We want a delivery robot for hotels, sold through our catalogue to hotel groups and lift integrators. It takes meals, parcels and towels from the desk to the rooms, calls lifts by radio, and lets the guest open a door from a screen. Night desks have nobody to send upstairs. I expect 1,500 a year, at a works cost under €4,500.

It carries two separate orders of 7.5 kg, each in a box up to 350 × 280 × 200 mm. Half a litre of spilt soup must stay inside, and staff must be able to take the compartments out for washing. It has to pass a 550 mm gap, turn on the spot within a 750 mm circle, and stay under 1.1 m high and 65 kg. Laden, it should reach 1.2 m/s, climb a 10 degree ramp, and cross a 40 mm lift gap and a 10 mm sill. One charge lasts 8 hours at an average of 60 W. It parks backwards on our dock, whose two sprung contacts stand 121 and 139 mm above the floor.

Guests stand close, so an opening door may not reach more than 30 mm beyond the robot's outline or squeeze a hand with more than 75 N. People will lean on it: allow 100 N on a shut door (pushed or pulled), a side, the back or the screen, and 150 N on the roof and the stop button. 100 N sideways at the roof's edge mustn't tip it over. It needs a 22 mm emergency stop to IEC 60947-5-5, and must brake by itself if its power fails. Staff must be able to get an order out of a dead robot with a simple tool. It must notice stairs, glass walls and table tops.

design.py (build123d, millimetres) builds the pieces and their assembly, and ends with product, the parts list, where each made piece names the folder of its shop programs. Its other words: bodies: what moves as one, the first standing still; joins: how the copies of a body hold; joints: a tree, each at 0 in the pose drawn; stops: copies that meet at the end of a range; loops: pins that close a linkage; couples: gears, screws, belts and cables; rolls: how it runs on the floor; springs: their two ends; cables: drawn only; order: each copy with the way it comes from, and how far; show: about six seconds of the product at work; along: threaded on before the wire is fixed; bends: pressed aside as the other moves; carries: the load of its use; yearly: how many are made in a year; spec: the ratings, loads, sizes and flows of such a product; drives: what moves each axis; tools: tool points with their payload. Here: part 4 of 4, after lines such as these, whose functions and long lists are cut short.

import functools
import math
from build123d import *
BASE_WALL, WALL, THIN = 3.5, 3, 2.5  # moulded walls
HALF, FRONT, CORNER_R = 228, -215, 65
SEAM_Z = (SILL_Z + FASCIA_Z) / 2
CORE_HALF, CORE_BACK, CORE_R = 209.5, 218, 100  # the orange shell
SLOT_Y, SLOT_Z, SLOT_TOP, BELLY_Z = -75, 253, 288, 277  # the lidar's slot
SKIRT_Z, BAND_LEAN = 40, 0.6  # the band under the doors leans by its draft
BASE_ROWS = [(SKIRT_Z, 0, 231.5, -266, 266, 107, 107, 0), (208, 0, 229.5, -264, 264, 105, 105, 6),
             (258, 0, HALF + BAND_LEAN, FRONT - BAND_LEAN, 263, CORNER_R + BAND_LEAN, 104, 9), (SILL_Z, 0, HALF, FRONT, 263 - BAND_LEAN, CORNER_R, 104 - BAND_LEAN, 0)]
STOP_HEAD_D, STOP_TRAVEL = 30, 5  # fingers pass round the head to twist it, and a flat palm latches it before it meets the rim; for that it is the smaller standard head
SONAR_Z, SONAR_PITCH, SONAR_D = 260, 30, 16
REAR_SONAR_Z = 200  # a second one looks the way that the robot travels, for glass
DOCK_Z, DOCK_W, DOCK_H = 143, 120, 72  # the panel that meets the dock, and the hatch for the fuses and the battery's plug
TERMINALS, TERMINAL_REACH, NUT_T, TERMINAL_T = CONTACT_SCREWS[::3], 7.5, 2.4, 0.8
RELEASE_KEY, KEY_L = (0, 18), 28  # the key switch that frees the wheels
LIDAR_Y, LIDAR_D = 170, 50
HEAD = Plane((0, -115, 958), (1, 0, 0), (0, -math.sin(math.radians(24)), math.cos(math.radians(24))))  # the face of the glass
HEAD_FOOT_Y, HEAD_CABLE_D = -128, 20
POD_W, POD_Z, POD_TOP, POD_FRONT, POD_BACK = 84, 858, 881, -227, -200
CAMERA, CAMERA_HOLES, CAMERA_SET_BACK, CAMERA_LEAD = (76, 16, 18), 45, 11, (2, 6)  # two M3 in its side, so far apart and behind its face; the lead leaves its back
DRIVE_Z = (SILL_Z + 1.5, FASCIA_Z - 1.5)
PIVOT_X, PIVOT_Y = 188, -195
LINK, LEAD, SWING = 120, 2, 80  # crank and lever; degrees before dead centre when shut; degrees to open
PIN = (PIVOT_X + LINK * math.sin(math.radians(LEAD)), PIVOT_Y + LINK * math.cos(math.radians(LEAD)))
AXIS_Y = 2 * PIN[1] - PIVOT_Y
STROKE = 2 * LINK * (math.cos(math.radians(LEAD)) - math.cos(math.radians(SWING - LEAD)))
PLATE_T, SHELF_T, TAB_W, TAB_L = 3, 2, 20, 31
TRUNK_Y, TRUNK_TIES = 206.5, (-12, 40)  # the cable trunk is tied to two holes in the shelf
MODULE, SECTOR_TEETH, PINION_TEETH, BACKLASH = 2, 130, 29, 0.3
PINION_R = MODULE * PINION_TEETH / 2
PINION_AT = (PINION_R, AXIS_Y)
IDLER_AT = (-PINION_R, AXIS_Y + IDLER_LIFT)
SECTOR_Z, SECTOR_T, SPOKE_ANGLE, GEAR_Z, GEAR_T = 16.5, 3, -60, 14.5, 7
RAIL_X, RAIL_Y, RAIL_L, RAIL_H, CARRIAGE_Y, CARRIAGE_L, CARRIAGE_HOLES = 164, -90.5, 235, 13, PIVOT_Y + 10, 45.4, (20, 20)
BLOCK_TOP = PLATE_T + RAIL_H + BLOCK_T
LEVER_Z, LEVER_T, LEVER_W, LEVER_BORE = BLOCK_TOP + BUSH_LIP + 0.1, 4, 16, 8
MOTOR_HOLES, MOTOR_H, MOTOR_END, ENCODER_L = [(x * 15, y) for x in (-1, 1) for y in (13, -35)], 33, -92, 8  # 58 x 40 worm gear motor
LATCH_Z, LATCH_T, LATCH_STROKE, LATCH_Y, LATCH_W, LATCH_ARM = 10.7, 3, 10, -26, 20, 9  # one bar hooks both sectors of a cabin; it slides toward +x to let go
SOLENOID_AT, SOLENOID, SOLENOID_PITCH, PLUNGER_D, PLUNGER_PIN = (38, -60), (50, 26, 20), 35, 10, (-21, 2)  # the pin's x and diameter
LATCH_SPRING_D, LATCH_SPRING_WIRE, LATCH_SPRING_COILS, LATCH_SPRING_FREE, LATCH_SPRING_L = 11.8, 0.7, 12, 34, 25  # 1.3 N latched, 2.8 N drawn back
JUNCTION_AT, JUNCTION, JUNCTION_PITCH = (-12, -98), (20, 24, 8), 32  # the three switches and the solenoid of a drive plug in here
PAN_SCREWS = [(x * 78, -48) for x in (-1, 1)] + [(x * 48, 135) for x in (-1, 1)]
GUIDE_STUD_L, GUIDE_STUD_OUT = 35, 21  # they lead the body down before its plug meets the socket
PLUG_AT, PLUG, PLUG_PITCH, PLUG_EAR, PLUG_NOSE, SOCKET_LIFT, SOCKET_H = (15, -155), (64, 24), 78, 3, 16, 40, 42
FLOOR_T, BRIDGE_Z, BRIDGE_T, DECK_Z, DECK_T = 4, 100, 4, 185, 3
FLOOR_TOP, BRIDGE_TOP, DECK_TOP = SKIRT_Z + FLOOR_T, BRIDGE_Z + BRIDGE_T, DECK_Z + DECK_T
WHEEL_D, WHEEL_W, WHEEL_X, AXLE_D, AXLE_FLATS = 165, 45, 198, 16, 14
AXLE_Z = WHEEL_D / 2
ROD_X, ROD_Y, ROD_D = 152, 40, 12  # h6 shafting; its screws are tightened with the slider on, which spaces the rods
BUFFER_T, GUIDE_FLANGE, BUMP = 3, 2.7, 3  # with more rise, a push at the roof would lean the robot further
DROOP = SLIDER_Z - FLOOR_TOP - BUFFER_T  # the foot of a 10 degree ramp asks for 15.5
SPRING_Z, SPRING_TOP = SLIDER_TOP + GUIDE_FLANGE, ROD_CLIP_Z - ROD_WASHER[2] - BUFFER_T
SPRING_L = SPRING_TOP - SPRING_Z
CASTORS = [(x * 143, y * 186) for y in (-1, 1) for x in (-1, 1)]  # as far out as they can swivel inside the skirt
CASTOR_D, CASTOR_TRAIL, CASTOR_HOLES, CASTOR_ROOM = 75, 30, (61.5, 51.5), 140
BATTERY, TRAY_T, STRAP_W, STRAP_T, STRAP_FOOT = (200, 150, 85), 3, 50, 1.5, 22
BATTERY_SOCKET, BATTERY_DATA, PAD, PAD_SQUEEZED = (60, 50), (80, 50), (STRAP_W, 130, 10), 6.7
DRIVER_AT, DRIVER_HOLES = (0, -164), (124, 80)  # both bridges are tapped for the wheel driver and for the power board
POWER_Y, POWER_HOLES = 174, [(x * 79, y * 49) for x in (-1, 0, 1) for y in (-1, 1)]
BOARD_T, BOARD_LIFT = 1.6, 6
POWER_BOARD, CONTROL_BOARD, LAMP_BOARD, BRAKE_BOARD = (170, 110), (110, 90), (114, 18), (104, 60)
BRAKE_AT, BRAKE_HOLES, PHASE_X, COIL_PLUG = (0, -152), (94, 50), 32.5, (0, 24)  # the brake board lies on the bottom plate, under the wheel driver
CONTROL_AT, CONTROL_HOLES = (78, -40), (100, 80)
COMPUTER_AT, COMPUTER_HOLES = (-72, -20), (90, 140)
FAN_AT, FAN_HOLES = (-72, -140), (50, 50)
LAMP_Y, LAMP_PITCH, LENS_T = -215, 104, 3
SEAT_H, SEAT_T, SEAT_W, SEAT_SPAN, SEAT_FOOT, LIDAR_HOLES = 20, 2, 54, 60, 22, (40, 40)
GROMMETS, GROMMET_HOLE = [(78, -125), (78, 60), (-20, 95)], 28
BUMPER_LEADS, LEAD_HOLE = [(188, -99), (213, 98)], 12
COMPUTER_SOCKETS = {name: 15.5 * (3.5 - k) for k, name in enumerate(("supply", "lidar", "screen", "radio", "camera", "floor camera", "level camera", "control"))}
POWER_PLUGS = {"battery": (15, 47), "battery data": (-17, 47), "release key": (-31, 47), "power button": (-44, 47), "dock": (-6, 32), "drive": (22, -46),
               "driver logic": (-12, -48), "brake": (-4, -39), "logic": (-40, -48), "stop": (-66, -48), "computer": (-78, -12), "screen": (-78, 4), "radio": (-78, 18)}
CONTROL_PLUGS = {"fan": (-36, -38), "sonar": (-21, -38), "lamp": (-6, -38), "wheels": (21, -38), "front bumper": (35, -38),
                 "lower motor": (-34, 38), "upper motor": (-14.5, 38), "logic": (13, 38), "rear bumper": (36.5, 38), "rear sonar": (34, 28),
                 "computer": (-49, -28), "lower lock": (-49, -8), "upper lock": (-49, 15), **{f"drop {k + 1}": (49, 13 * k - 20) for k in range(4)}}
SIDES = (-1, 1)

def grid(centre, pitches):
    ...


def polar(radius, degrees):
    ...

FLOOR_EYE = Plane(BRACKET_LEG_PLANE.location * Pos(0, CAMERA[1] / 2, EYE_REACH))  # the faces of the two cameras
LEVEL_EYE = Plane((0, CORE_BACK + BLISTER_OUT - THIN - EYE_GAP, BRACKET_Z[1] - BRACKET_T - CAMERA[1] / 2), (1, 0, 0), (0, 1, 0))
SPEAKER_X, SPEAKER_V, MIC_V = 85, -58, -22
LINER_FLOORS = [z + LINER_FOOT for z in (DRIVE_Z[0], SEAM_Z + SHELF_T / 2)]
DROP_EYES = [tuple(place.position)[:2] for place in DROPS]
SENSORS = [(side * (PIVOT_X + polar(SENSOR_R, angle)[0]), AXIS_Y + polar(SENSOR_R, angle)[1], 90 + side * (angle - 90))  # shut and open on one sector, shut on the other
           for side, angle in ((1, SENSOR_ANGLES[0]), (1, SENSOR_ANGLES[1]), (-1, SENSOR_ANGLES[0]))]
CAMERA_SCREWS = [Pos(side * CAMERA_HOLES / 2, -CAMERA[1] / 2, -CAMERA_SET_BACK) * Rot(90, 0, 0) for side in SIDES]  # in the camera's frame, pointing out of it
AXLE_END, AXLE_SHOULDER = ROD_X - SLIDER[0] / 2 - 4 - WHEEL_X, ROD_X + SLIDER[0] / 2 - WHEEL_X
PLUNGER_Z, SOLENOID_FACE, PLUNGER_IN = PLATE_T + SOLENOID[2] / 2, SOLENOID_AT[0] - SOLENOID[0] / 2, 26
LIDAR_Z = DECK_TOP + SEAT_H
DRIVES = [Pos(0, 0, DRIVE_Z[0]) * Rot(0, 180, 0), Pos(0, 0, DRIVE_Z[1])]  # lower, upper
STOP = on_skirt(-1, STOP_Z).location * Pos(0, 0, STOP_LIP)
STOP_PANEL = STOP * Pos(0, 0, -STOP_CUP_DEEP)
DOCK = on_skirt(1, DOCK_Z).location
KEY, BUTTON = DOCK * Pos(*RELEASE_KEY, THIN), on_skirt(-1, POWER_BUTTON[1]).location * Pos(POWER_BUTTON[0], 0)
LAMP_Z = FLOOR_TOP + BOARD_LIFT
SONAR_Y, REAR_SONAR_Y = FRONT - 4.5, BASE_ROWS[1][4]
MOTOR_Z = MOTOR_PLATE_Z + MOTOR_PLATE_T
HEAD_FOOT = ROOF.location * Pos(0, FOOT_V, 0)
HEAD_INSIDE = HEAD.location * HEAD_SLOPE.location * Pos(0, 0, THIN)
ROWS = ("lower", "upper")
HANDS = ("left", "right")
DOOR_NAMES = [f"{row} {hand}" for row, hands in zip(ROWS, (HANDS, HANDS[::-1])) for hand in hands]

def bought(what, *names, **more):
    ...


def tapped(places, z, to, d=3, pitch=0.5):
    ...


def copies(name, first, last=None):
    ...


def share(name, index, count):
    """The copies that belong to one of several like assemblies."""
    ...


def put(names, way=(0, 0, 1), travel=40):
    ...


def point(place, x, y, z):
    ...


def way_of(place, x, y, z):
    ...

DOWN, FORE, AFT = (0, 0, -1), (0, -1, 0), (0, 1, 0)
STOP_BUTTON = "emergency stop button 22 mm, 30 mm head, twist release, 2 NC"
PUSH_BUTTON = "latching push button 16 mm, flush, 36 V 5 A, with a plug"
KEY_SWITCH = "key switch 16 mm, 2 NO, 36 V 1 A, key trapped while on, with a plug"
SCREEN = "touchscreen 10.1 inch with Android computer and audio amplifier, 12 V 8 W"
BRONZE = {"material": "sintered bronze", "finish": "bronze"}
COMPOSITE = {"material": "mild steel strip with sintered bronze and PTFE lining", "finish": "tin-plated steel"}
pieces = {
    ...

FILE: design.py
    **bought(STOP_BUTTON, "Stop head", material="pa6", finish="#c4101c plastic", grams=9),
    **bought(STOP_BUTTON, "Stop nut", material="pa6", finish="grey plastic", grams=4, threads=tapped([(0, 0)], -8, -2, 22, 1.5)),
    **bought(STOP_BUTTON, "Stop contacts", material="pa6", finish="grey plastic", grams=28),
    **bought(PUSH_BUTTON, "Push button", material="stainless steel", finish="stainless steel", grams=12, threads=[{"male": True, "d": 16, "pitch": 1, "from": [0, 0, -18], "to": [0, 0, -0.5]}]),
    **bought(PUSH_BUTTON, "Button nut", material="stainless steel", finish="stainless steel", grams=3, threads=tapped([(0, 0)], -3, 0, 16, 1)),
    **bought(KEY_SWITCH, "Key switch", material="zinc alloy", finish="chrome", grams=22, threads=[{"male": True, "d": 16, "pitch": 1, "from": [0, 0, -18], "to": [0, 0, -0.5]}]),
    **bought(KEY_SWITCH, "Key nut", material="zinc steel", finish="zinc steel", grams=3, threads=tapped([(0, 0)], -3, 0, 16, 1)),
    **bought(SCREEN, "Screen glass", material="glass", finish="#2b2826 plastic", grams=150),
    **bought(SCREEN, "Screen module", material="steel", finish="zinc steel", grams=380),
    **bought("lithium-ion battery pack 25.2 V 30 Ah, 29.4 V full, 42 cells of 5 Ah, with protection board, thermistor, XT60 and CAN sockets", "Battery", material="PVC", finish="#1f5fbf plastic", grams=4200),
    **bought("dual hub servo driver 20 to 48 V, 2 x 15 A rated, 30 A peak, CAN, 12 V logic supply, stop and release inputs, brake output", "Wheel driver", material="aluminium", finish="black paint", grams=430),
    **bought("navigation computer 12 V 20 W with inertial sensor", "Computer", material="aluminium", finish="black paint", grams=850),
    **bought("4G, Wi-Fi and lift radio router 12 V 4 W", "Radio", material="aluminium", finish="dark grey paint", grams=180),
    **bought("planar lidar 270 degrees, 25 m, 12 V 3 W", "Lidar", material="PC", finish="black plastic", grams=170, threads=tapped(grid((0, 0), LIDAR_HOLES), 0, 6)),
    **bought("depth camera module, USB 5 V 2 W", "Camera", material="aluminium", finish="black paint", grams=35,
             threads=[{"male": False, "d": 3, "pitch": 0.5, "from": point(screw, 0, 0, 0), "to": point(screw, 0, 0, -5)} for screw in CAMERA_SCREWS]),
    **bought("ultrasonic ranging module 5 V, 16 mm sender and receiver", "Sonar", material="aluminium", finish="black paint", grams=12),
    **bought("infrared drop sensor 5 V", "Drop sensor", material="ABS", finish="black plastic", grams=5),
    **bought("inductive proximity switch, flat, non-flush, 5 to 24 V NPN, 4 mm", "Door sensor", material="ABS", finish="yellow plastic", grams=5),
    **bought("passive junction box for four sensors or actuators, 24 V 1 A, with plugs", "Junction box", material="PBT-GF30", finish="black plastic", grams=6),
    **bought("ribbon switch for a safety edge, 13 x 3, 700 long, normally closed", "Bumper switch", material="rubber", finish="yellow plastic", grams=35),
    **bought("axial fan 60 x 60 x 15, 12 V 1.2 W, 28 m3/h", "Fan", material="PBT-GF30", finish="black plastic", grams=35),
    **bought("flat mylar speaker 40 mm, 8 ohm 2 W", "Speaker", material="steel", finish="black paint", grams=12),
    **bought("array of six microphones, USB 5 V", "Microphones", material="FR4", finish="green", grams=8),
    **bought("self-adhesive foam pad 50 x 130 x 10", "Battery pad", material="foam", finish="black rubber", grams=8),
    **bought("rubber washer 11.5 x 26 x 3", "Buffer", material="rubber", finish="black rubber", grams=1.5),
    **bought("rubber grommet, hole 28, bore 24, panel 3", "Grommet", material="rubber", finish="black rubber", grams=2.5, flexible=True),
    **bought("rubber grommet, hole 12, bore 8, panel 4", "Lead grommet", material="rubber", finish="black rubber", grams=1.1, flexible=True),
    **bought("linear ball bush 12 x 21 x 30, standard, 410 N", "Slider bush", material="bearing steel", finish="ground steel", grams=32),
    **bought("blind-mate drawer plug, keyed, 72 poles, floating insert, hood with side entry", "Body plug", material="PBT-GF30", finish="black plastic", grams=60),
    **bought("blind-mate drawer socket, keyed, 72 poles, housing with side entry", "Base socket", material="PBT-GF30", finish="black plastic", grams=60),
    **bought("male-female hexagon standoff M3 x 40 + 6, 5.5 across flats, brass", "Socket standoff", material="brass", finish="brass", grams=8.91,
             threads=[{"male": True, "d": 3, "pitch": 0.5, "from": [0, 0, -0.75], "to": [0, 0, -6]}, *tapped([(0, 0)], SOCKET_LIFT, SOCKET_LIFT - 6)]),
    **bought("stud M6 x 35 with a cone point", "Guide stud", material="steel", finish="zinc steel", grams=7,
             threads=[{"male": True, "d": 6, "pitch": 1, "from": [0, 0, -4], "to": [0, 0, -GUIDE_STUD_L]}]),
    **bought("polyamide glide foot 20 x 22, screw hole M6", "Skid", material="pa6", finish="black plastic", grams=5),
    **bought("aluminium round spacer 7.4 x 25, plain, outside 14", "Tie tube", material="aluminium", finish="aluminium", grams=7.5),
    **bought("aluminium round spacer M6 x 25, plain, outside 12", "Post tube", material="aluminium", finish="aluminium", grams=5.5),
    **bought("flanged sintered bush 10 x 16 x 8, flange 22 x 3", "Sector bush", grams=10, **BRONZE),
    **bought("flanged composite bush 10 x 12 x 7, flange 18", "Hinge bush", grams=3, **COMPOSITE),
    **bought("flanged composite bush 6 x 8 x 4, flange 12", "Lever bush", grams=1.2, **COMPOSITE),
    **bought("rubber buffer 12 x 10 with a moulded-in washer, screw hole M3", "Door buffer", material="rubber", finish="black rubber", grams=1.5),
    **bought("self-adhesive EPDM strip 200 x 6 x 4", "Door strip", material="rubber EPDM", finish="black rubber", grams=5.5),
    **bought("self-adhesive strip brush 188 long, flat back 4.5 x 1.6, nylon bristles 13", "Slot brush", material="pa6", finish="black plastic", grams=2.5, flexible=True),
    **bought("friction washer 14 x 24 x 0.8", "Clutch lining", material="phenolic laminate", finish="brown plastic", grams=0.4),
    **bought("shim ring 14 x 20 x 0.5, steel, DIN 988", "Clutch shim", material="steel", finish="steel", grams=0.6),
    **bought("pack of 2 x 2 disc springs 23.7 x 14.3 x 0.4, 2.6 high when free, 160 N at 1.85", "Clutch springs", material="spring steel", finish="blackened steel", grams=3.5),
    **bought("shaft circlip DIN 471 14 x 1, groove 13.4 x 1.1", "Clutch circlip", material="spring steel", finish="blackened steel", grams=0.6, flexible=True),
    **bought("external circlip for a 10 mm shaft, 1 thick", "Circlip", material="spring steel", finish="blackened steel", grams=0.5, flexible=True),
    **bought("shaft circlip DIN 471 12 x 1, groove 11.5 x 1.1", "Rod circlip", material="spring steel", finish="blackened steel", grams=0.5, flexible=True),
    **bought("angled ring terminal M3 for 1.5 mm2", "Terminal", material="copper", finish="tin", grams=1),
    **bought("aluminium round spacer M3 x 6, plain, outside 6", "Board spacer", material="aluminium", finish="aluminium", grams=0.3),
    **bought("high-collar spring washer M3, 3.1 x 5.6 x 1", "Rail washer", material="steel", finish="zinc steel", grams=0.13),
    **bought("large washer M5, 5.3 x 15 x 1.2", "Sector washer", material="steel", finish="zinc steel", grams=1.5),
    **bought("thick washer M4, 4.3 x 12 x 1.6, DIN 7349", "Latch washer", material="steel", finish="zinc steel", grams=1.2),
    **bought("ISO2338 2x10", "Latch pin"),
    **bought("ISO7089 M12", "Rod washer"),
    **bought("NYLON M4", "Liner washer"),
    **bought("INSERT M3x4", "Dock insert"),
    **bought("INSERT M4x8", "Roof insert"),
    **bought("CLINCH M4", "Deck nut", "Tab nut", "Liner nut"),
    **bought("STANDOFF M5x20", "Sector standoff", "Tie standoff"),
    **bought("ROD M6x25", "Column stud"),
    **bought("ISO4032 M3", "Contact nut"),
    **bought("ISO10511 M3", "Lamp nut"),
    **bought("ISO7040 M6", "Waist nut"),
    **bought("ISO7040 M8", "Castor nut"),
    **bought("ISO4026 M3x5", "Set screw"),
    **bought("ISO10642 M3x8", "Block screw"),
    **bought("ISO10642 M3x12", "Contact screw"),
    **bought("ISO4762 M3x8", "Rail screw"),
    **bought("ISO4762 M6x8", "Target screw", "Catch screw"),
    **bought("ISO4762 M6x20", "Cap screw"),
    **bought("ISO7380 M3x5", "Strap screw"),
    **bought("ISO7380 M3x6", "Unit screw", "Lidar screw", "Sensor screw", "Mount screw", "Radio screw", "Pan screw", "Buffer screw", "Dock screw", "Plug screw", "Lock screw", "Camera screw"),
    **bought("ISO7380 M3x8", "Crank screw"),
    **bought("ISO7380 M3x12", "Board screw"),
    **bought("ISO7380 M3x20", "Lamp screw", "Fan screw"),
    **bought("ISO7380 M3x25", "Motor plate screw"),
    **bought("ISO7380 M4x8", "Bumper screw", "Tray screw", "Shell screw", "Rear screw", "Motor screw", "Bracket screw"),
    **bought("ISO7380 M4x10", "Carrier screw"),
    **bought("ISO7380 M4x12", "Spacer screw", "Roof screw", "Head bolt"),
    **bought("ISO7380 M4x16", "Liner screw", "Latch screw"),
    **bought("ISO7380 M5x10", "Sector screw"),
    **bought("ISO7380 M5x20", "Tie screw"),
    **bought("ISO7380 M6x16", "Floor screw", "Deck screw", "Post screw", "Leg screw"),
    **bought("ISO7380 M6x20", "Skid screw"),
    **bought("ISO7380 M6x45", "Long post screw"),
    **bought("ISO7380 M8x16", "Castor screw"),
    **bought("TAPPING 2.9x9.5", "Head screw"),
    **bought("TAPPING 3.5x9.5", "Insert screw", "Shelf screw", "Leaf screw"),
    **bought("TAPPING 3.5x13", "Side screw"),
}

bodies, joints, joins, loops, couples, stops, springs, drives = {"frame": []}, [], [], [], [], [], [], []
wheel_groups, bridge_groups, drive_steps, leaf_steps = [], [], [], []

for k, (side, hand) in enumerate(zip(SIDES, HANDS)):
    n, carrier, wheel = k + 1, f"{hand} slider", f"{hand} wheel"
    top_bushes, low_bushes = share("Slider bush", k, 2), share("Slider bush", k + 2, 2)
    fixed, turning = [f"Hub {part}-{n}" for part in ("stator", "axle", "winding")], [f"Hub {part}-{n}" for part in ("rotor", "yoke", "magnets", "tyre")] + share("Hub bearing", k, 2)
    bodies[carrier] = [f"Wheel slider-{n}", f"Axle cap-{n}", *fixed, *top_bushes, *low_bushes, *share("Cap screw", k, 4), *share("Spring guide", k, 2)]
    bodies[wheel] = turning
    joints += [{"name": f"{hand} suspension", "type": "slide", "on": "frame", "moves": carrier, "at": [side * ROD_X, 0, AXLE_Z], "axis": [0, 0, 1], "range": [-DROOP, BUMP]},
               {"name": wheel, "type": "hinge", "on": carrier, "moves": wheel, "at": [side * WHEEL_X, 0, AXLE_Z], "axis": [1, 0, 0]}]
    drives.append({"joint": wheel, "by": [fixed[0], turning[0]], "rated": 8, "peak": 16, "speed": 1080, "brake": False})  # the driver holds the wheel; without it, the brake board shorts the phases
    stops += [{"joint": f"{hand} suspension", "at": -DROOP, "between": [f"Wheel slider-{n}", f"Buffer-{2 * k + 1}"]},
              {"joint": f"{hand} suspension", "at": BUMP, "between": [f"Spring guide-{2 * k + 1}", f"Buffer-{2 * k + 5}"]}]
    springs += [{"copy": f"Spring-{2 * k + j + 1}", "from": [carrier, [side * ROD_X, y * ROD_Y, SPRING_Z]], "to": ["frame", [side * ROD_X, y * ROD_Y, SPRING_Z + SPRING_L]]} for j, y in enumerate(SIDES)]
    joins += [[bush, f"Wheel slider-{n}", "glue"] for bush in top_bushes + low_bushes] + [[f"Axle cap-{n}", f"Hub axle-{n}", "clamp"]]
    wheel_groups += [{"group": wheel, "steps": [{"put": [f"Wheel slider-{n}"]}, put(top_bushes), put(low_bushes, DOWN), put(fixed + turning, travel=120), put(f"Axle cap-{n}"), put(share("Cap screw", k, 4))]},
                     put(f"@{wheel}", travel=150)]
    castors = [[f"Castor {part}-{2 * k + j}" for part in ("plate", "fork", "wheel")] for j in (1, 2)]
    bridge_groups += [{"group": f"bridge {n}", "steps": [{"put": [f"Castor bridge-{n}"]}, *(put(castor, DOWN) for castor in castors),
                                                          put(share("Castor screw", k, 8), DOWN, 18), put(share("Castor nut", k, 8))]},
                      put(f"@bridge {n}", travel=200)]

for k, (x, y) in enumerate(CASTORS):
    fork, wheel = f"castor {k + 1} swivel", f"castor {k + 1} wheel"
    bodies[fork], bodies[wheel] = [f"Castor fork-{k + 1}"], [f"Castor wheel-{k + 1}"]
    joints += [{"name": fork, "type": "hinge", "on": "frame", "moves": fork, "at": [x, y, BRIDGE_Z - 10], "axis": [0, 0, 1]},
               {"name": wheel, "type": "hinge", "on": fork, "moves": wheel, "at": [x, y - CASTOR_TRAIL, CASTOR_D / 2], "axis": [1, 0, 0]}]

bodies["stop button"] = ["Stop head-1"]
joints.append({"name": "stop button", "type": "slide", "on": "frame", "moves": "stop button", "at": point(STOP_PANEL, 0, 0, 10), "axis": way_of(STOP, 0, 0, -1), "range": [0, STOP_TRAVEL],
               "holds_by": ["Stop body-1", "Stop head-1"]})

GEAR_RATIO = SECTOR_TEETH / PINION_TEETH
for r, (row, drive) in enumerate(zip(ROWS, DRIVES)):
    out, back, n = way_of(drive, 0, 0, 1), way_of(drive, 0, 0, -1), r + 1
    pinion, idler, doors, latch, along = f"{row} pinion", f"{row} idler", f"{row} doors", f"{row} latch", way_of(drive, 1, 0, 0)
    clutch = [f"{part}-{n}" for part in ("Clutch lining", "Pinion", "Clutch shim", "Clutch springs", "Clutch circlip")]
    bodies[pinion], bodies[idler] = [f"Clutch hub-{n}", *clutch, f"Set screw-{n}", f"Door motor shaft-{n}"], [f"Idler-{n}"]
    bodies[latch] = [f"Latch {part}-{n}" for part in ("bar", "plunger", "pin")]
    standoffs, tab_nuts = share("Sector standoff", r, 2) + share("Tie standoff", r, 4), copies("Tab nut", 3, 6) if r else copies("Tab nut", 1, 2)
    joins += [[part, f"Drive plate-{n}", "press"] for part in standoffs + tab_nuts] + [[f"Latch pin-{n}", f"Latch plunger-{n}", "press"]]
    joints.append({"name": latch, "type": "slide", "on": "frame", "moves": latch, "at": point(drive, 0, LATCH_Y, PLUNGER_Z), "axis": along, "range": [0, LATCH_STROKE]})
    stops += [{"joint": latch, "at": end, "between": [f"Latch bar-{n}", f"Latch stud-{3 * r + 1}"]} for end in (0, LATCH_STROKE)]
    springs.append({"copy": f"Latch spring-{n}", "from": ["frame", point(drive, SOLENOID_FACE, SOLENOID_AT[1], PLUNGER_Z)],
                    "to": [latch, point(drive, SOLENOID_FACE - LATCH_SPRING_L, SOLENOID_AT[1], PLUNGER_Z)]})
    drives.append({"joint": latch, "by": [f"Latch solenoid-{n}", f"Latch plunger-{n}"], "rated": 3, "peak": 3, "speed": 100, "brake": False})
    steps = [{"put": [f"Drive plate-{n}"]}, put(standoffs, back), put(tab_nuts, FORE, 10), *([put(copies("Liner nut", 3, 4), AFT)] if r else [put(brush, out) for brush in copies("Slot brush", 1, 4)]),
             put([*share("Door sensor", r, 3), *share("Door buffer", r, 2), *share("Latch stud", r, 3), f"Junction box-{n}"], out), put(share("Sensor screw", r, 6) + share("Buffer screw", r, 2), out),
             {"group": latch, "steps": [{"put": [f"Latch plunger-{n}"]}, put(f"Latch spring-{n}", along, 60), put(f"Latch solenoid-{n}", along),
                                        put(f"Latch bar-{n}", way_of(drive, -1, 0, 0), 15), put(f"Latch pin-{n}", out)]},
             put(f"@{latch}", out), put(share("Latch washer", r, 3), out), put(share("Latch screw", r, 3) + share("Lock screw", r, 4), out)]
    for d, side, letter in ((2 * r, 1, "A"), (2 * r + 1, -1, "B")):
        name, m = DOOR_NAMES[d], d + 1
        sector, slide, leaf, block, bushes = f"{name} sector", f"{name} carriage", f"{name} leaf", f"Hinge block {letter}-{n}", share("Hinge bush", d, 2)
        screws = [f"{part} screw-{m}" for part in ("Crank", "Target", "Catch")]
        bodies[sector] = [f"Sector-{m}", f"Sector bush-{m}", f"Crank pin-{m}", *screws]
        bodies[slide] = [f"Carriage-{m}", block, *bushes, *share("Block screw", d, 4)]
        bodies[leaf] = [f"Leaf {letter}-{n}", *(f"{part}-{m}" for part in ("Leaf shaft", "Leaf carrier", "Lever", "Lever bush", "Circlip")),
                        *share("Carrier screw", d, 2), *share("Leaf screw", d, 4)]
        joints += [{"name": doors if side > 0 else sector, "type": "hinge", "on": "frame", "moves": sector, "at": point(drive, side * PIVOT_X, AXIS_Y, SECTOR_Z), "axis": way_of(drive, 0, 0, -side), "range": [0, SWING],
                    "after": {latch: LATCH_STROKE}},
                   {"name": slide, "type": "slide", "on": "frame", "moves": slide, "at": point(drive, side * RAIL_X, CARRIAGE_Y, PLATE_T + 8), "axis": [0, 1, 0], "range": [-0.2, STROKE]},
                   {"name": leaf, "type": "hinge", "on": slide, "moves": leaf, "at": point(drive, side * PIVOT_X, PIVOT_Y, BLOCK_TOP - 6), "axis": way_of(drive, 0, 0, side), "range": [0, SWING]}]
        loops.append({"between": [leaf, sector], "at": point(drive, side * PIN[0], PIN[1], LEVER_Z), "axis": out})
        joins += [[bush, block, "press"] for bush in bushes]
        joins += [[f"Sector bush-{m}", f"Sector-{m}", "press"], [f"Leaf shaft-{m}", f"Lever-{m}", "press"], [f"Lever bush-{m}", f"Lever-{m}", "press"]]
        stops += [{"joint": doors, "at": 0, "between": [f"Leaf {letter}-{n}", f"Door strip-{n}"]}, {"joint": doors, "at": SWING, "between": [f"Carriage-{m}", f"Door buffer-{m}"]}]
        leaf_steps += [{"group": leaf, "steps": [{"put": [f"Leaf {letter}-{n}"]}, put(f"Leaf carrier-{m}", AFT), put(share("Leaf screw", d, 4), AFT)]},
                       put(f"@{leaf}", FORE, 60),  # the doors stand half open while a leaf is screwed to its shaft
                       {"put": share("Carrier screw", d, 2), "path": [way_of(drive, -side * 260, 0, 0)] + [[0, -100, 0]] * (side > 0)}]
        lever = {"group": f"{name} lever", "steps": [{"put": [f"Lever-{m}"]}, put(f"Lever bush-{m}", back), put(f"Leaf shaft-{m}", back)]}
        rail_fixings = [share(part, d, 5) for part in ("Rail washer", "Rail screw")]
        steps += [put([f"Rail-{m}", f"Carriage-{m}"], out), *(put(parts[1:], out, 20) for parts in rail_fixings),
                  *({**put(parts[0], out, 20), "aside": {f"Carriage-{m}": [0, 30, 0]}} for parts in rail_fixings),
                  put(f"Sector stud-{m}", out),
                  {"group": sector, "steps": [{"put": [f"Sector-{m}"]}, put(f"Sector bush-{m}", back), put(f"Crank pin-{m}", out), put(screws, back)]}, put(f"@{sector}", out),
                  put(f"Sector washer-{m}", out), put(f"Sector screw-{m}", out),
                  {"group": slide, "steps": [{"put": [block]}, put(bushes[0], out), put(bushes[1], back), lever, put(f"@{name} lever", out, 250), put(f"Circlip-{m}", back, 230)]},
                  put(f"@{slide}", out, 250), put(share("Block screw", d, 4), out)]
    joints += [{"name": pinion, "type": "hinge", "on": "frame", "moves": pinion, "at": point(drive, *PINION_AT, MOTOR_Z), "axis": out},
               {"name": idler, "type": "hinge", "on": "frame", "moves": idler, "at": point(drive, *IDLER_AT, GEAR_Z), "axis": out}]
    couples += [{"follows": pinion, "drive": doors, "ratio": GEAR_RATIO, "between": [f"Pinion-{n}", f"Sector-{2 * r + 1}"]},
                {"follows": idler, "drive": pinion, "ratio": -1, "between": [f"Idler-{n}", f"Pinion-{n}"]},
                {"follows": f"{DOOR_NAMES[2 * r + 1]} sector", "drive": idler, "ratio": -1 / GEAR_RATIO, "between": [f"Sector-{2 * r + 2}", f"Idler-{n}"]}]
    # Motor and gears could give 7 N m; the clutch slips at 2.2, so that a leaf can't hurt and, once unlatched, moves by hand. The worm holds up to that, and the latch beyond it
    drives.append({"joint": doors, "by": [f"Door motor-{n}", f"Door motor shaft-{n}"], "rated": 2.2, "peak": 2.2, "speed": 36, "brake": True})
    tie = [{"put": [f"Cross tie-{n}"]}, put(copies("Tie spacer", 1, 2), out), put(copies("Leg screw", 1, 2), back)]
    steps += [put(share("Idler stud", r, 3), out), put(f"Idler-{n}", out),
              {"group": pinion, "steps": [{"put": [f"Motor plate-{n}"]}, put([f"Door motor-{n}", f"Door motor shaft-{n}"], out), put(share("Motor screw", r, 4), back),
                                          {"group": f"{row} clutch", "steps": [{"put": [f"Clutch hub-{n}"]}, *(put(part, out) for part in clutch)]},
                                          put(f"@{row} clutch", back), put(f"Set screw-{n}", AFT)]},
              put(f"@{pinion}", out), put(share("Motor plate screw", r, 3), out), put(share("Tie tube", r, 4) + share("Post tube", r, 2), out),
              *([put("Cross tie-2", out)] if r else [{"group": "front legs", "steps": tie}, put("@front legs", out)]), put(share("Tie screw", r, 4), out)]
    steps += [put("Radio-1"), put(copies("Radio screw", 1, 2))] if r else [
        put(copies("Frame post", 1, 4)), put(copies("Long post screw", 1, 2) + copies("Column stud", 13, 14), DOWN, 50), put(copies("Waist spacer", 1, 2), DOWN), put(copies("Guide stud", 1, 4), DOWN),
        put("Body plug-1", DOWN), put(copies("Plug screw", 3, 4), DOWN), put("Belly pan-1", DOWN, 150), put(copies("Pan screw", 1, 4), DOWN)]
    drive_steps.append(steps)

joins += [[a, b, "glue"] for a, b in (("Sonar-1", "Base shell-1"), ("Sonar-2", "Base shell-1"), ("Stop cup-1", "Base shell-1"), ("Camera window-1", "Camera pod-1"), ("Camera-1", "Camera pod-1"),
                                      ("Camera window-2", "Rear cover-1"), ("Camera window-3", "Rear cover-1"), ("Liner lid-1", "Liner-1"), ("Liner lid-2", "Liner-2"),
                                      ("Camera pod-1", "Top cover-1"), ("Screen glass-1", "Head front-1"), ("Speaker-1", "Head back-1"), ("Speaker-2", "Head back-1"),
                                      ("Microphones-1", "Head back-1"), ("Head plate-1", "Head back-1"), ("Bumper switch-1", "Bumper-1"), ("Bumper switch-2", "Bumper-2"))]
joins += [["Battery pad-1", "Battery-1", "glue"]] + [[f"Door strip-{k + 1}", on, "glue"] for k, on in enumerate(copies("Liner", 1, 2) + copies("Liner lid", 1, 2))]
joins += [[brush, "Drive plate-1", "glue"] for brush in copies("Slot brush", 1, 4)]
joins += [[part, on, "press"] for on, parts in (("Deck-1", copies("Deck nut", 1, 4)), ("Shelf-1", copies("Liner nut", 1, 2)), ("Drive plate-2", copies("Liner nut", 3, 4))) for part in parts]
joins += [[f"Buffer-{k + 1}", f"Guide rod-{k % 4 + 1}", "press"] for k in range(8)]  # the rubber is stretched over the rod
joins += [[part, on, "press"] for on, name, count in (("Top cover-1", "Roof insert", 6), ("Base shell-1", "Dock insert", 4)) for part in copies(name, 1, count)]  # knurled and melted in

stop_out, dock_out, head_up, foot_up, eye_out = (way_of(place, 0, 0, 1) for place in (STOP, DOCK, HEAD.location, HEAD_FOOT, FLOOR_EYE.location))
stop_in, dock_in, head_down, foot_down = ([-v for v in way] for way in (stop_out, dock_out, head_up, foot_up))
order = [
    {"put": ["Bottom plate-1"]}, put(copies("Lead grommet", 1, 2)), put(copies("Low spacer", 1, 8) + copies("Guide rod", 1, 4)),
    put(copies("Skid", 1, 4), DOWN), put(copies("Floor screw", 1, 8) + copies("Skid screw", 1, 4), DOWN),
    put(copies("Buffer", 1, 4), travel=150), *wheel_groups, put(copies("Spring guide", 1, 4), travel=100), put(copies("Spring", 1, 4), travel=100),
    put(copies("Buffer", 5, 8)), put(copies("Rod washer", 1, 4)), put(copies("Rod circlip", 1, 4)),
    put(copies("Board spacer", 11, 16)), put(["Brake board-1", "Lamp board-1"]), put(copies("Board screw", 11, 14) + copies("Lamp screw", 1, 2)), put("Lamp lens-1", DOWN), put(copies("Lamp nut", 1, 2), DOWN),
    *bridge_groups, put(copies("Column stud", 1, 8)), put(copies("Mid spacer", 1, 8)),
    put(["Wheel driver-1", *copies("Drop sensor", 1, 4)]), put(copies("Unit screw", 1, 12)), put(copies("Board spacer", 1, 6)), put("Power board-1"), put(copies("Board screw", 1, 6)),
    {"group": "deck", "steps": [
        {"put": ["Deck-1"]}, put(copies("Deck nut", 1, 4), DOWN), put(copies("Grommet", 1, 3)),
        put(copies("Sill spacer", 1, 2)), put(copies("Spacer screw", 1, 2), DOWN),
        put(copies("Socket standoff", 1, 2)), put("Base socket-1"), put(copies("Plug screw", 1, 2)),
        put(copies("Board spacer", 7, 10)), put("Control board-1"), put(copies("Board screw", 7, 10)), put("Computer-1"), put("Fan-1"), put(copies("Fan screw", 1, 4)),
        {"group": "lidar", "steps": [{"put": ["Lidar seat-1"]}, put("Lidar-1"), put(copies("Lidar screw", 1, 4), DOWN)]}, put("@lidar"), put(copies("Mount screw", 1, 6))]},
    put("@deck"), put(copies("Deck screw", 1, 12)),

    {"group": "base shell", "steps": [
        {"put": ["Base shell-1"]}, put(copies("Dock insert", 1, 4), dock_out), put("Sonar-1", AFT), put("Sonar-2", FORE), put("Push button-1", stop_out), put("Button nut-1", stop_in),
        {"group": "stop", "steps": [{"put": ["Stop cup-1"]}, put(["Stop body-1", "Stop head-1"], stop_out, 60), put("Stop nut-1", stop_in), put("Stop contacts-1", stop_in)]}, put("@stop", stop_out, 100)]},
    put("@base shell", travel=300), put(copies("Shell screw", 1, 4), travel=80),
    {"group": "body", "steps": [
        *drive_steps[0], put(copies("Column stud", 9, 12)), {"group": "shelf", "steps": [{"put": ["Shelf-1"]}, put(copies("Liner nut", 1, 2), AFT)]}, put("@shelf"), put(copies("Frame post", 5, 8)),
        {"group": "upper drive", "steps": drive_steps[1]}, put("@upper drive", travel=260), put(copies("Post screw", 1, 2) + copies("Long post screw", 3, 4), travel=50),
        {"group": "cameras", "steps": [{"put": ["Camera bracket-1"]}, put("Camera-3", AFT), put(copies("Camera screw", 3, 4)),
                                       put("Camera-2", eye_out), put(copies("Camera screw", 1, 2), way_of(FLOOR_EYE.location, 0, -1, 0))]},
        put("@cameras", AFT), put(copies("Bracket screw", 1, 2), AFT),
        *(step for k, (side, hand) in enumerate(zip(SIDES, HANDS)) for step in (
            {"group": f"{hand} side", "steps": [{"put": [f"Side panel {hand}-1"]}, put(f"Side insert {hand}-1", (-side, 0, 0)), put(share("Insert screw", k, 4), (-side, 0, 0))]},
            put(f"@{hand} side", (side, 0, 0), 80), {"put": [*share("Side screw", k, 4), f"Shelf screw-{k + 1}"], "path": [[-side * 70, 0, 0], [0, -360, 0]]}))]},
    put("@body", travel=160), put(copies("Waist nut", 1, 4), DOWN, 160),
    {"group": "roof", "steps": [
        {"put": ["Top cover-1"]}, put(copies("Roof insert", 1, 6), DOWN),
        {"group": "camera", "steps": [{"put": ["Camera pod-1"]}, put("Camera window-1", FORE), put("Camera-1", AFT)]}, put("@camera", FORE),
        {"group": "head", "steps": [
            {"put": ["Head back-1"]}, put("Head plate-1", head_up), put([*copies("Speaker", 1, 2), "Microphones-1"], head_up), put("Head front-1", head_up),
            put(copies("Head screw", 1, 4), head_down), put(["Screen glass-1", "Screen module-1"], head_up)]},
        put("@head", foot_up), put("Roof plate-1", foot_down, 70), put(copies("Head bolt", 1, 4), foot_down)]},
    put("@roof", travel=80), put(copies("Roof screw", 1, 6), DOWN),
    *(step for n in (1, 2) for step in ({"group": f"liner {n}", "steps": [{"put": [f"Liner-{n}"]}, put(f"Liner lid-{n}"), put([f"Door strip-{n}", f"Door strip-{n + 2}"], FORE)]},
                                        put(f"@liner {n}", FORE, 430))),
    put(copies("Liner washer", 1, 4), FORE, 430), put(copies("Liner screw", 1, 4), FORE, 430),
    *leaf_steps,
    {"group": "rear cover", "steps": [{"put": ["Rear cover-1"]}, put("Camera window-2", eye_out), put("Camera window-3", AFT)]},
    put("@rear cover", AFT, 60), put(copies("Rear screw", 1, 4), AFT),
    *(step for k, way in enumerate((FORE, AFT)) for step in (
        {"group": f"bumper {k + 1}", "steps": [{"put": [f"Bumper-{k + 1}"]}, put(f"Bumper switch-{k + 1}", DOWN)]}, put(f"@bumper {k + 1}", way, 180), put(share("Bumper screw", k, 5), DOWN, 12))),
    {"group": "battery", "steps": [{"put": ["Battery tray-1"]}, put("Battery-1"), put("Battery pad-1"), put("Battery strap-1", travel=100), put(copies("Strap screw", 1, 2))]},
    put("@battery", DOWN, 110), put(copies("Tray screw", 1, 4), DOWN, 12),
    {"group": "dock panel", "steps": [{"put": ["Dock panel-1"]}, put(copies("Contact bar", 1, 2), dock_out), put(copies("Contact screw", 1, 4), dock_out), put(copies("Contact nut", 1, 4), dock_in),
                                      put(copies("Terminal", 1, 2), dock_in), put(copies("Contact nut", 5, 6), dock_in), put("Key switch-1", dock_out), put("Key nut-1", dock_in)]},
    put("@dock panel", dock_out), put(copies("Dock screw", 1, 4), dock_out),
]


# Cable lanes
UNDER_DECK, SOCKET_Z, OVER_BOARD, OVER_COMPUTER, PAN_LANE, ROOF_LANE = 160, DECK_TOP + 18, 222, 240, BELLY_Z + THIN + 3, 873
UNDER_FLOOR, RIBBON_X, UNDER_GEARS, OVER_TIE, PLUG_FACE = SKIRT_Z - 7, BASE_ROWS[0][2] + 6, 279, 286.5, PLUG_AT[1] + PLUG[1] / 2
LANES = {"lower motor": -13, "radio supply": -6.5, "level camera": -CAMERA_LEAD[0], "floor camera": CAMERA_LEAD[0], "screen supply": 6.5, "screen": 12,  # x in the trunk, the plug and the socket
         "radio": 18, "camera": 23.5, "upper motor": 29, "upper lock": 34.5, "lower lock": 42}


def cable(d, *corners, finish="black rubber", start="frame"):
    """Straight runs from corner to corner, with bends of a little over three diameters."""
    points = [Vector(*corner) for corner in corners]
    ways = [(b - a).normalized() for a, b in zip(points, points[1:])]
    through = [(points[0], ways[0])]
    for corner, come, go in zip(points[1:], ways, ways[1:]):
        reach = 3.1 * d * math.tan(math.radians(come.get_angle(go)) / 2)
        through += [(corner - come * reach, come), (corner + go * reach, go)]
    through.append((points[-1], ways[-1]))
    return {"d": d, "finish": finish, "through": [["frame" if k else start, list(place), list(way)] for k, (place, way) in enumerate(through)]}


def power_plug(name, z, height=7, dx=0):
    """Down from z into a socket of the power board."""
    x, y = POWER_PLUGS[name]
    return [(x + dx, POWER_Y + y, z), (x + dx, POWER_Y + y, BRIDGE_TOP + BOARD_LIFT + BOARD_T + height)]


def control_plug(name, z=OVER_BOARD):
    x, y = (a + b for a, b in zip(CONTROL_AT, CONTROL_PLUGS[name]))
    return [(x, y, z), (x, y, DECK_TOP + BOARD_LIFT + BOARD_T + 7)]


def computer_plug(name, x):
    y, z = COMPUTER_AT[1] + COMPUTER_SOCKETS[name], SOCKET_Z
    return [(x, y, z), (COMPUTER_AT[0] + 60, y, z)]


def up_grommet(k, dx, dy, z=OVER_BOARD, low=UNDER_DECK):
    x, y = GROMMETS[k]
    return [(x + dx, y + dy, low), (x + dx, y + dy, z)]


def to_plug(name):
    """Forward under the lower door drive, over its cross tie and into the body's plug."""
    return [(LANES[name], y, z) for y, z in ((85, PAN_LANE), (55, UNDER_GEARS), (-12, UNDER_GEARS), (-50, OVER_TIE), (PLUG_FACE, OVER_TIE))]


def down_trunk(name, top=ROOF_LANE):
    """From under the roof, down behind the cabins and into the belly pan."""
    return [(LANES[name], TRUNK_Y, top), (LANES[name], TRUNK_Y, PAN_LANE), *to_plug(name)]


def from_socket(name, y):
    return [(LANES[name], PLUG_FACE, OVER_COMPUTER), (LANES[name], y, OVER_COMPUTER)]


def screen_plug(side):
    return [point(HEAD.location, side * 13, -38, -16.5), point(HEAD.location, side * 13, -38, -26), (side * 4, HEAD_FOOT_Y, 903), (side * 4, HEAD_FOOT_Y, ROOF_LANE)]


def in_drive(drive, *corners):
    return [point(drive, *corner) for corner in corners]


def junction_port(side, dy):
    return JUNCTION_AT[0] + side * JUNCTION[0] / 2, JUNCTION_AT[1] + dy, LEAD_Z


def sensor_lead(k, turn, side, dy, *between):
    """Along the drive plate, under sector and latch, to the junction box."""
    x, y, angle = SENSORS[k]
    leaving = [(x + polar(reach, angle + turn)[0], y + polar(reach, angle + turn)[1]) for reach in (6, 18)]
    return [*((x, y, LEAD_Z) for x, y in [*leaving, *between, (side * 50, JUNCTION_AT[1] + dy)]), junction_port(side, dy)]


def camera_lead(eye, name):
    """From a camera's back through the bracket's window to the trunk."""
    start = Vector(point(eye.location, LANES[name] * eye.x_dir.X, CAMERA_LEAD[1], -CAMERA[2]))
    return [start, *down_trunk(name, start.Z + (TRUNK_Y - start.Y) * eye.z_dir.Z / eye.z_dir.Y)]


def dock_lead(k, z, turn_x, back_x, turn_y, dx):
    """A loop over the power board lets the panel come 160 off with its plugs in."""
    x, y = TERMINALS[k]
    leaving = [point(DOCK, x + TERMINAL_REACH, y, depth) for depth in (-NUT_T - 11, -28)]
    return [*leaving, (turn_x, 232, z), (turn_x, turn_y, z), (back_x, turn_y, z), *power_plug("dock", z, 10, dx)]


DRIVER_Y, DRIVER_Z, RADIO_Y, RADIO_Z = DRIVER_AT[1] + 49, BRIDGE_TOP + 16, PAN_SCREWS[2][1] + 31, DRIVE_Z[1] + PLATE_T + 12
MOTOR_LEAD = (PINION_R, AXIS_Y + MOTOR_END - ENCODER_L, MOTOR_Z + 5)
LEAD_Z, BRAKE_Z, BRAKE_EDGE, ROOF_RISE = PLATE_T + 3, FLOOR_TOP + BOARD_LIFT + BOARD_T, BRAKE_AT[1] + BRAKE_BOARD[1] / 2, ROOF_LANE - DRIVE_Z[1]

# Rails, all from the power board; the pack is 25.2 V nominal and 29.4 V full, and all that hangs on it bears 36 V or more:
#   BATTERY  30 A fuse: the pack by its XT60 lead, whose plug behind the dock panel isolates it; the dock's two bars charge it with 5 A through two diodes.
#   DRIVE    25 A, the wheel driver's supply limit, behind two relays in series; 47 ohm across the first precharges the driver. By a 1.1 A fuse it feeds the door motors.
#   ON       5 A fuse, behind the power button: both converters.
#   LOGIC    before that button, by a 0.2 A fuse: the brake board's four coils, 70 mA.
#   12 V A   2.5 A: the computer, which feeds the lidar and the three cameras.
#   12 V B   1.7 A, and up to 2.9 A while a latch pulls in: relay coils and the wheel driver's logic; by a fuse each the screen, the radio, and the control board (5 V 0.5 A, 3.3 V) with fan, lamp and latches.
# Stop button: each of its contacts breaks one relay's coil and is read by the control board, which must switch the coils on again before anything moves.
#   It also reads DRIVE, to find a welded relay, and the dock's bars. The pack reports charge, current and temperature over CAN.
# Hub motors, Hall sensors and encoders: the wheel driver, one 7 mm cable each; CAN joins driver, pack, control board and computer.
#   The driver's logic stays on in a stop: it brakes at 1.8 m/s2, back into the pack through a diode, and then lets the brake board's relays drop.
# Brake board: normally closed contacts short each motor's three phases, by a 5 mm lead from its plug. They are open only while the driver's brake output sinks their coils,
#   so a tripped pack, a blown fuse, a dead converter or the power button brakes the robot: 380 N for each m/s, as far as the tyres grip. Laden on 10 degrees it creeps at 0.3 m/s.
#   The release key tells the driver to let go, and sinks the coils itself; it can't be drawn until the brakes are on again.
# Door motors and their encoders: one DRV8870 each on the control board, limited to 24 V and 0.33 A, by a six-core lead. The board reads current and speed, and reverses a door that meets 1.1 N m.
# Latch solenoids: its switches, on 12 V B, so that they work in a stop; one seven-core lock lead from each junction box carries a solenoid and three door switches.
#   One pulls in at a time, with 1 A for 0.2 s, and is then held on a chopped 0.5 A.
# Drop and bumper switches and both sonars: its inputs. Fan and lamp: two more switches.
# Stairs: the floor camera sees an edge 2.8 m ahead, and the robot stops from full speed in 0.7 m; there the level camera sees from 430 to 1200 above the floor.
#   Doors first it keeps under 0.4 m/s, from which the drop sensors stop it, and on slopes under 0.8 m/s.
# Speakers and microphones: the screen's computer.
# The body's eleven leads end in its plug, which meets the socket as the body is set down; nine are tied to the shelf. Ties and the leads' small plugs aren't drawn
cables = [
    *(cable(d, (x, y, SKIRT_Z + BATTERY[2] + 8), (x, y, z), (x, loop, z), (lane, loop, z), *power_plug(name, z, height), finish=finish)  # the loops let the pack out below with its plugs in
      for d, (x, y), loop, lane, z, name, height, finish in ((7, BATTERY_SOCKET, -35, 15, 172, "battery", 16, "red rubber"), (3, BATTERY_DATA, -50, 30, 180, "battery data", 7, "grey rubber"))),
    cable(7, (0, DRIVER_Y, DRIVER_Z), (0, -96, DRIVER_Z), (0, -68, 152), *power_plug("drive", 152, 16), finish="red rubber"),
    cable(3.5, (59, DRIVER_AT[1] + 4, DRIVER_Z), (72, DRIVER_AT[1] + 4, DRIVER_Z), (72, DRIVER_AT[1] + 4, 143), (72, -70, 143), *power_plug("driver logic", 143), finish="grey rubber"),
    *(cable(7, (side * (WHEEL_X + AXLE_END), 0, AXLE_Z), (side * 107, 0, AXLE_Z), (side * 107, -88, 105), (side * 40, -88, DRIVER_Z), (side * 40, DRIVER_Y, DRIVER_Z), start=f"{hand} slider")
      for side, hand in zip(SIDES, HANDS)),
    cable(4.5, point(STOP_PANEL, 5, 0, -47), (5, -120, 166), (-66, 60, 166), *power_plug("stop", 166), finish="yellow rubber"),
    cable(3.5, *dock_lead(0, 149, 62, 32, 140, 2.5), finish="red rubber"),
    cable(3.5, *dock_lead(1, 150, -56, -28, 146, -2.5)),
    cable(3.5, point(KEY, 0, 0, -KEY_L), *((x, y, DOCK_Z + RELEASE_KEY[1]) for x, y in ((0, 150), (-31, 150))), *power_plug("release key", DOCK_Z + RELEASE_KEY[1])),
    cable(3.5, *(point(BUTTON, 0, 0, z) for z in (-24, -39)), (-90, -226, 120), (-90, -135, 120), (-90, -100, 140), (-90, 173, 140), *power_plug("power button", 140, 11)),
    *(cable(5, *((side * PHASE_X, y, z) for y, z in ((DRIVER_Y, DRIVER_Z), (-99, DRIVER_Z), (-99, BRAKE_Z + 2.7), (BRAKE_EDGE, BRAKE_Z + 2.7))), finish="orange rubber") for side in SIDES),
    cable(3, *((COIL_PLUG[0], BRAKE_AT[1] + COIL_PLUG[1], BRAKE_Z + rise) for rise in (7, 25)), (-16, -104, 85), (-16, -104, 140), (-16, 100, 150), *power_plug("brake", 150)),
    cable(7, *power_plug("logic", UNDER_DECK)[::-1], *up_grommet(1, 0, -6, OVER_BOARD + 4), *control_plug("logic", OVER_BOARD + 4), finish="grey rubber"),
    cable(4, *power_plug("computer", UNDER_DECK, 11)[::-1], *up_grommet(2, -4, -5, SOCKET_Z), (6, 66, SOCKET_Z), *computer_plug("supply", 6)),
    cable(4, *screen_plug(-1), (-4, 80, ROOF_LANE), *down_trunk("screen supply")),
    cable(5, *screen_plug(1), (4, 80, ROOF_LANE), *down_trunk("screen"), finish="blue rubber"),
    cable(3.5, (-12, RADIO_Y, RADIO_Z), *down_trunk("radio supply", RADIO_Z)),
    cable(5, (12, RADIO_Y, RADIO_Z), *down_trunk("radio", RADIO_Z), finish="blue rubber"),
    cable(4, (-14, POD_FRONT + 20, 870), (-14, 70, ROOF_LANE + 7), (18, 130, ROOF_LANE + 7), *down_trunk("camera")),
    cable(3, *camera_lead(FLOOR_EYE, "floor camera")),
    cable(3, *camera_lead(LEVEL_EYE, "level camera")),
    cable(4.5, *in_drive(DRIVES[1], MOTOR_LEAD, (PINION_R, -72, MOTOR_LEAD[2]), (58, -72, ROOF_RISE), (58, 100, ROOF_RISE)), *down_trunk("upper motor")),
    cable(4.5, *in_drive(DRIVES[0], MOTOR_LEAD, (PINION_R, -62, MOTOR_LEAD[2])), (LANES["lower motor"], -98, OVER_TIE), *to_plug("lower motor")[-1:]),
    *(cable(2.5, *in_drive(drive, *lead), finish="grey rubber") for drive in DRIVES for lead in (
        sensor_lead(0, 90, 1, -3, (100, -76), (74, -86)), sensor_lead(1, 90, 1, 2, (97, 60), (94, -72), (70, -82)), sensor_lead(2, -90, -1, 4, (-100, -72), (-70, -82)),
        [(SOLENOID_FACE + 5, SOLENOID_AT[1] - SOLENOID[1] / 2, LEAD_Z), (SOLENOID_FACE + 5, JUNCTION_AT[1] + 8, LEAD_Z), junction_port(1, 8)])),
    cable(4, *in_drive(DRIVES[0], junction_port(-1, -8), *((-LANES["lower lock"], y, LEAD_Z) for y in (JUNCTION_AT[1] - 8, PLUG_FACE))), finish="grey rubber"),
    cable(4, *in_drive(DRIVES[1], junction_port(1, -8), (20, JUNCTION_AT[1] - 8, LEAD_Z), (64, -78, ROOF_RISE - 8), (64, -30, ROOF_RISE), (64, 100, ROOF_RISE)), *down_trunk("upper lock"), finish="grey rubber"),
    *(cable(d, *from_socket(f"{name} supply", 60), *up_grommet(2, dx, 3, OVER_COMPUTER, z)[::-1], (-52, 120, z), *power_plug(name, z, 11))
      for d, name, dx, z in ((4, "screen", 4, UNDER_DECK - 6), (3.5, "radio", -4, UNDER_DECK + 8))),
    *(cable(d, *from_socket(name, COMPUTER_AT[1] + COMPUTER_SOCKETS[name]), *computer_plug(name, LANES[name]), finish=finish)
      for d, names, finish in ((5, ("screen", "radio"), "blue rubber"), (4, ("camera",), "black rubber"), (3, ("floor camera", "level camera"), "black rubber")) for name in names),
    *(cable(d, *from_socket(name, -125), (LANES[name], -100, z), *control_plug(name, z), finish=finish) for d, finish, leads in (
        (4.5, "black rubber", (("lower motor", OVER_COMPUTER + 22), ("upper motor", OVER_COMPUTER + 14))),
        (4, "grey rubber", (("lower lock", 226), ("upper lock", OVER_COMPUTER - 6)))) for name, z in leads),
    cable(5, (0, LIDAR_Y - 31, LIDAR_Z + 12), (0, 115, LIDAR_Z + 12), (16, 60, SOCKET_Z), *computer_plug("lidar", 16), finish="blue rubber"),
    cable(3, *computer_plug("control", 2)[::-1], (2, -68, OVER_BOARD + 6), *control_plug("computer", OVER_BOARD + 6)),
    cable(3.5, (59, DRIVER_AT[1] - 4, DRIVER_Z), (80, DRIVER_AT[1] - 4, DRIVER_Z), *up_grommet(0, 2, -7), *control_plug("wheels")),
    cable(3.5, (0, SONAR_Y + 22, SONAR_Z - 6.5), (0, -175, SONAR_Z - 6.5), (66, -175, SONAR_Z - 6.5), (66, -115, OVER_BOARD + 8), *control_plug("sonar", OVER_BOARD + 4)),
    cable(3.5, *((x, y, REAR_SONAR_Z - 6.5) for x, y in ((0, REAR_SONAR_Y - 22), (0, 225), (68, 225), (68, 140))), (140, 80, OVER_BOARD - 8), (140, 0, OVER_BOARD - 8), *control_plug("rear sonar", OVER_BOARD - 8)),
    cable(2.5, (FAN_AT[0] + 30, -125, 193), (-20, -125, 193), (20, -100, OVER_BOARD), *control_plug("fan")),
    cable(3, (0, LAMP_Y + 9, LAMP_Z - 2.8), (0, -194, LAMP_Z - 2.8), (62, -194, LAMP_Z - 2.8), (62, -104, 66), (62, -104, 150), *up_grommet(0, -7, 2), *control_plug("lamp")),
    *(cable(3, (x, y, BRIDGE_TOP + 16), (x, y, UNDER_DECK - 14), *up_grommet(k // 2, dx, dy, z, UNDER_DECK - 14), *control_plug(f"drop {k + 1}", z))
      for k, ((x, y), (dx, dy, z)) in enumerate(zip(DROP_EYES, ((-4, -4, 227), (7, -3, 232), (-6, 4, 233), (1, 7, 226))))),
    *(cable(2.5, (RIBBON_X, way * 116, SKIRT_Z + 2), (RIBBON_X, way * 116, UNDER_FLOOR), (x + 8, way * 116, UNDER_FLOOR), (x, y, UNDER_FLOOR), (x, y, UNDER_DECK - 6), (x - 16, way * 78, UNDER_DECK - 6),
            *up_grommet(k, 6, 3, OVER_BOARD - 5), *control_plug(f"{end} bumper", OVER_BOARD - 5)) for k, ((x, y), way, end) in enumerate(zip(BUMPER_LEADS, SIDES, ("front", "rear")))),
    *(cable(1.2, point(HEAD_INSIDE, side * SPEAKER_X, SPEAKER_V + dv, 5.5), *(point(HEAD.location, side * u, v + dv, w) for u, v, w in ((SPEAKER_X, 23, -20), (52, 15, -20), (52, 15, -10.5))), finish=finish)
      for side in SIDES for dv, finish in ((-2, "black rubber"), (2, "red rubber"))),
    cable(2.5, point(HEAD_INSIDE, 0, MIC_V - 5, 1.5), *(point(HEAD.location, *place) for place in ((0, 42, -22), (30, 18, -22), (30, 18, -10.5)))),
]

product = {
    "name": "Hotel delivery robot with two cabins",
    "yearly": 1500,
    "pieces": pieces, "bodies": bodies, "joins": joins, "joints": joints, "loops": loops, "couples": couples, "stops": stops, "springs": springs,
    "drives": drives, "cables": cables, "order": order,
    "bends": [[brush, part] for k, hand in enumerate("AB") for brush in share("Slot brush", k, 2) for part in (f"Hinge block {hand}-1", f"Leaf shaft-{k + 1}")],
    "rolls": {"along": [0, 1, 0], "wheels": [[f"{hand} wheel", f"Hub tyre-{k + 1}"] for k, hand in enumerate(HANDS)] + [[f"castor {k} wheel", f"Castor wheel-{k}"] for k in range(1, 5)]},
    "tools": [{"on": f"Liner-{k + 1}", "at": [0, 0, z + THIN], "payload_kg": 7.5} for k, z in enumerate(LINER_FLOORS)],
    "carries": [{"on": [f"Liner-{k}"], "newtons": 74} for k in (1, 2)],
    "show": [{"move": {"roll": 400}, "seconds": 1.2}, {"light": True, "seconds": 0.3}, {"move": {"upper latch": LATCH_STROKE}, "seconds": 0.1}, {"move": {"upper doors": SWING}, "seconds": 2.3},
             {"move": {"lower latch": LATCH_STROKE}, "seconds": 0.1}, {"move": {"upper doors": 0, "lower doors": SWING}, "seconds": 2.3},
             {"move": {"upper latch": 0, "lower doors": 0}, "seconds": 2.3}, {"move": {"lower latch": 0}, "seconds": 0.1}],
    "spec": {"size": [483, 552, 1000], "grams": 53000, "volts": 25.2, "watts": 60, "run_hours": 8,
             "loads": [{"on": on, "newtons": newtons, "way": way, "at": place} for on, newtons, way, place in (  # a guest's hand
                 ("Leaf A-2", 100, AFT, [PIVOT_X - 40, FRONT, SEAM_Z + 20]), ("Screen glass-1", 100, head_down, point(HEAD.location, 0, 0, 0)),
                 ("Top cover-1", 150, DOWN, [0, 0, 909]), ("Side panel right-1", 100, (-1, 0, 0), [HALF, -60, 620]),
                 ("Rear cover-1", 100, FORE, [0, CORE_BACK, SEAM_Z]), ("Stop body-1", 150, stop_in, point(STOP_PANEL, 0, 0, 5)))]},
}
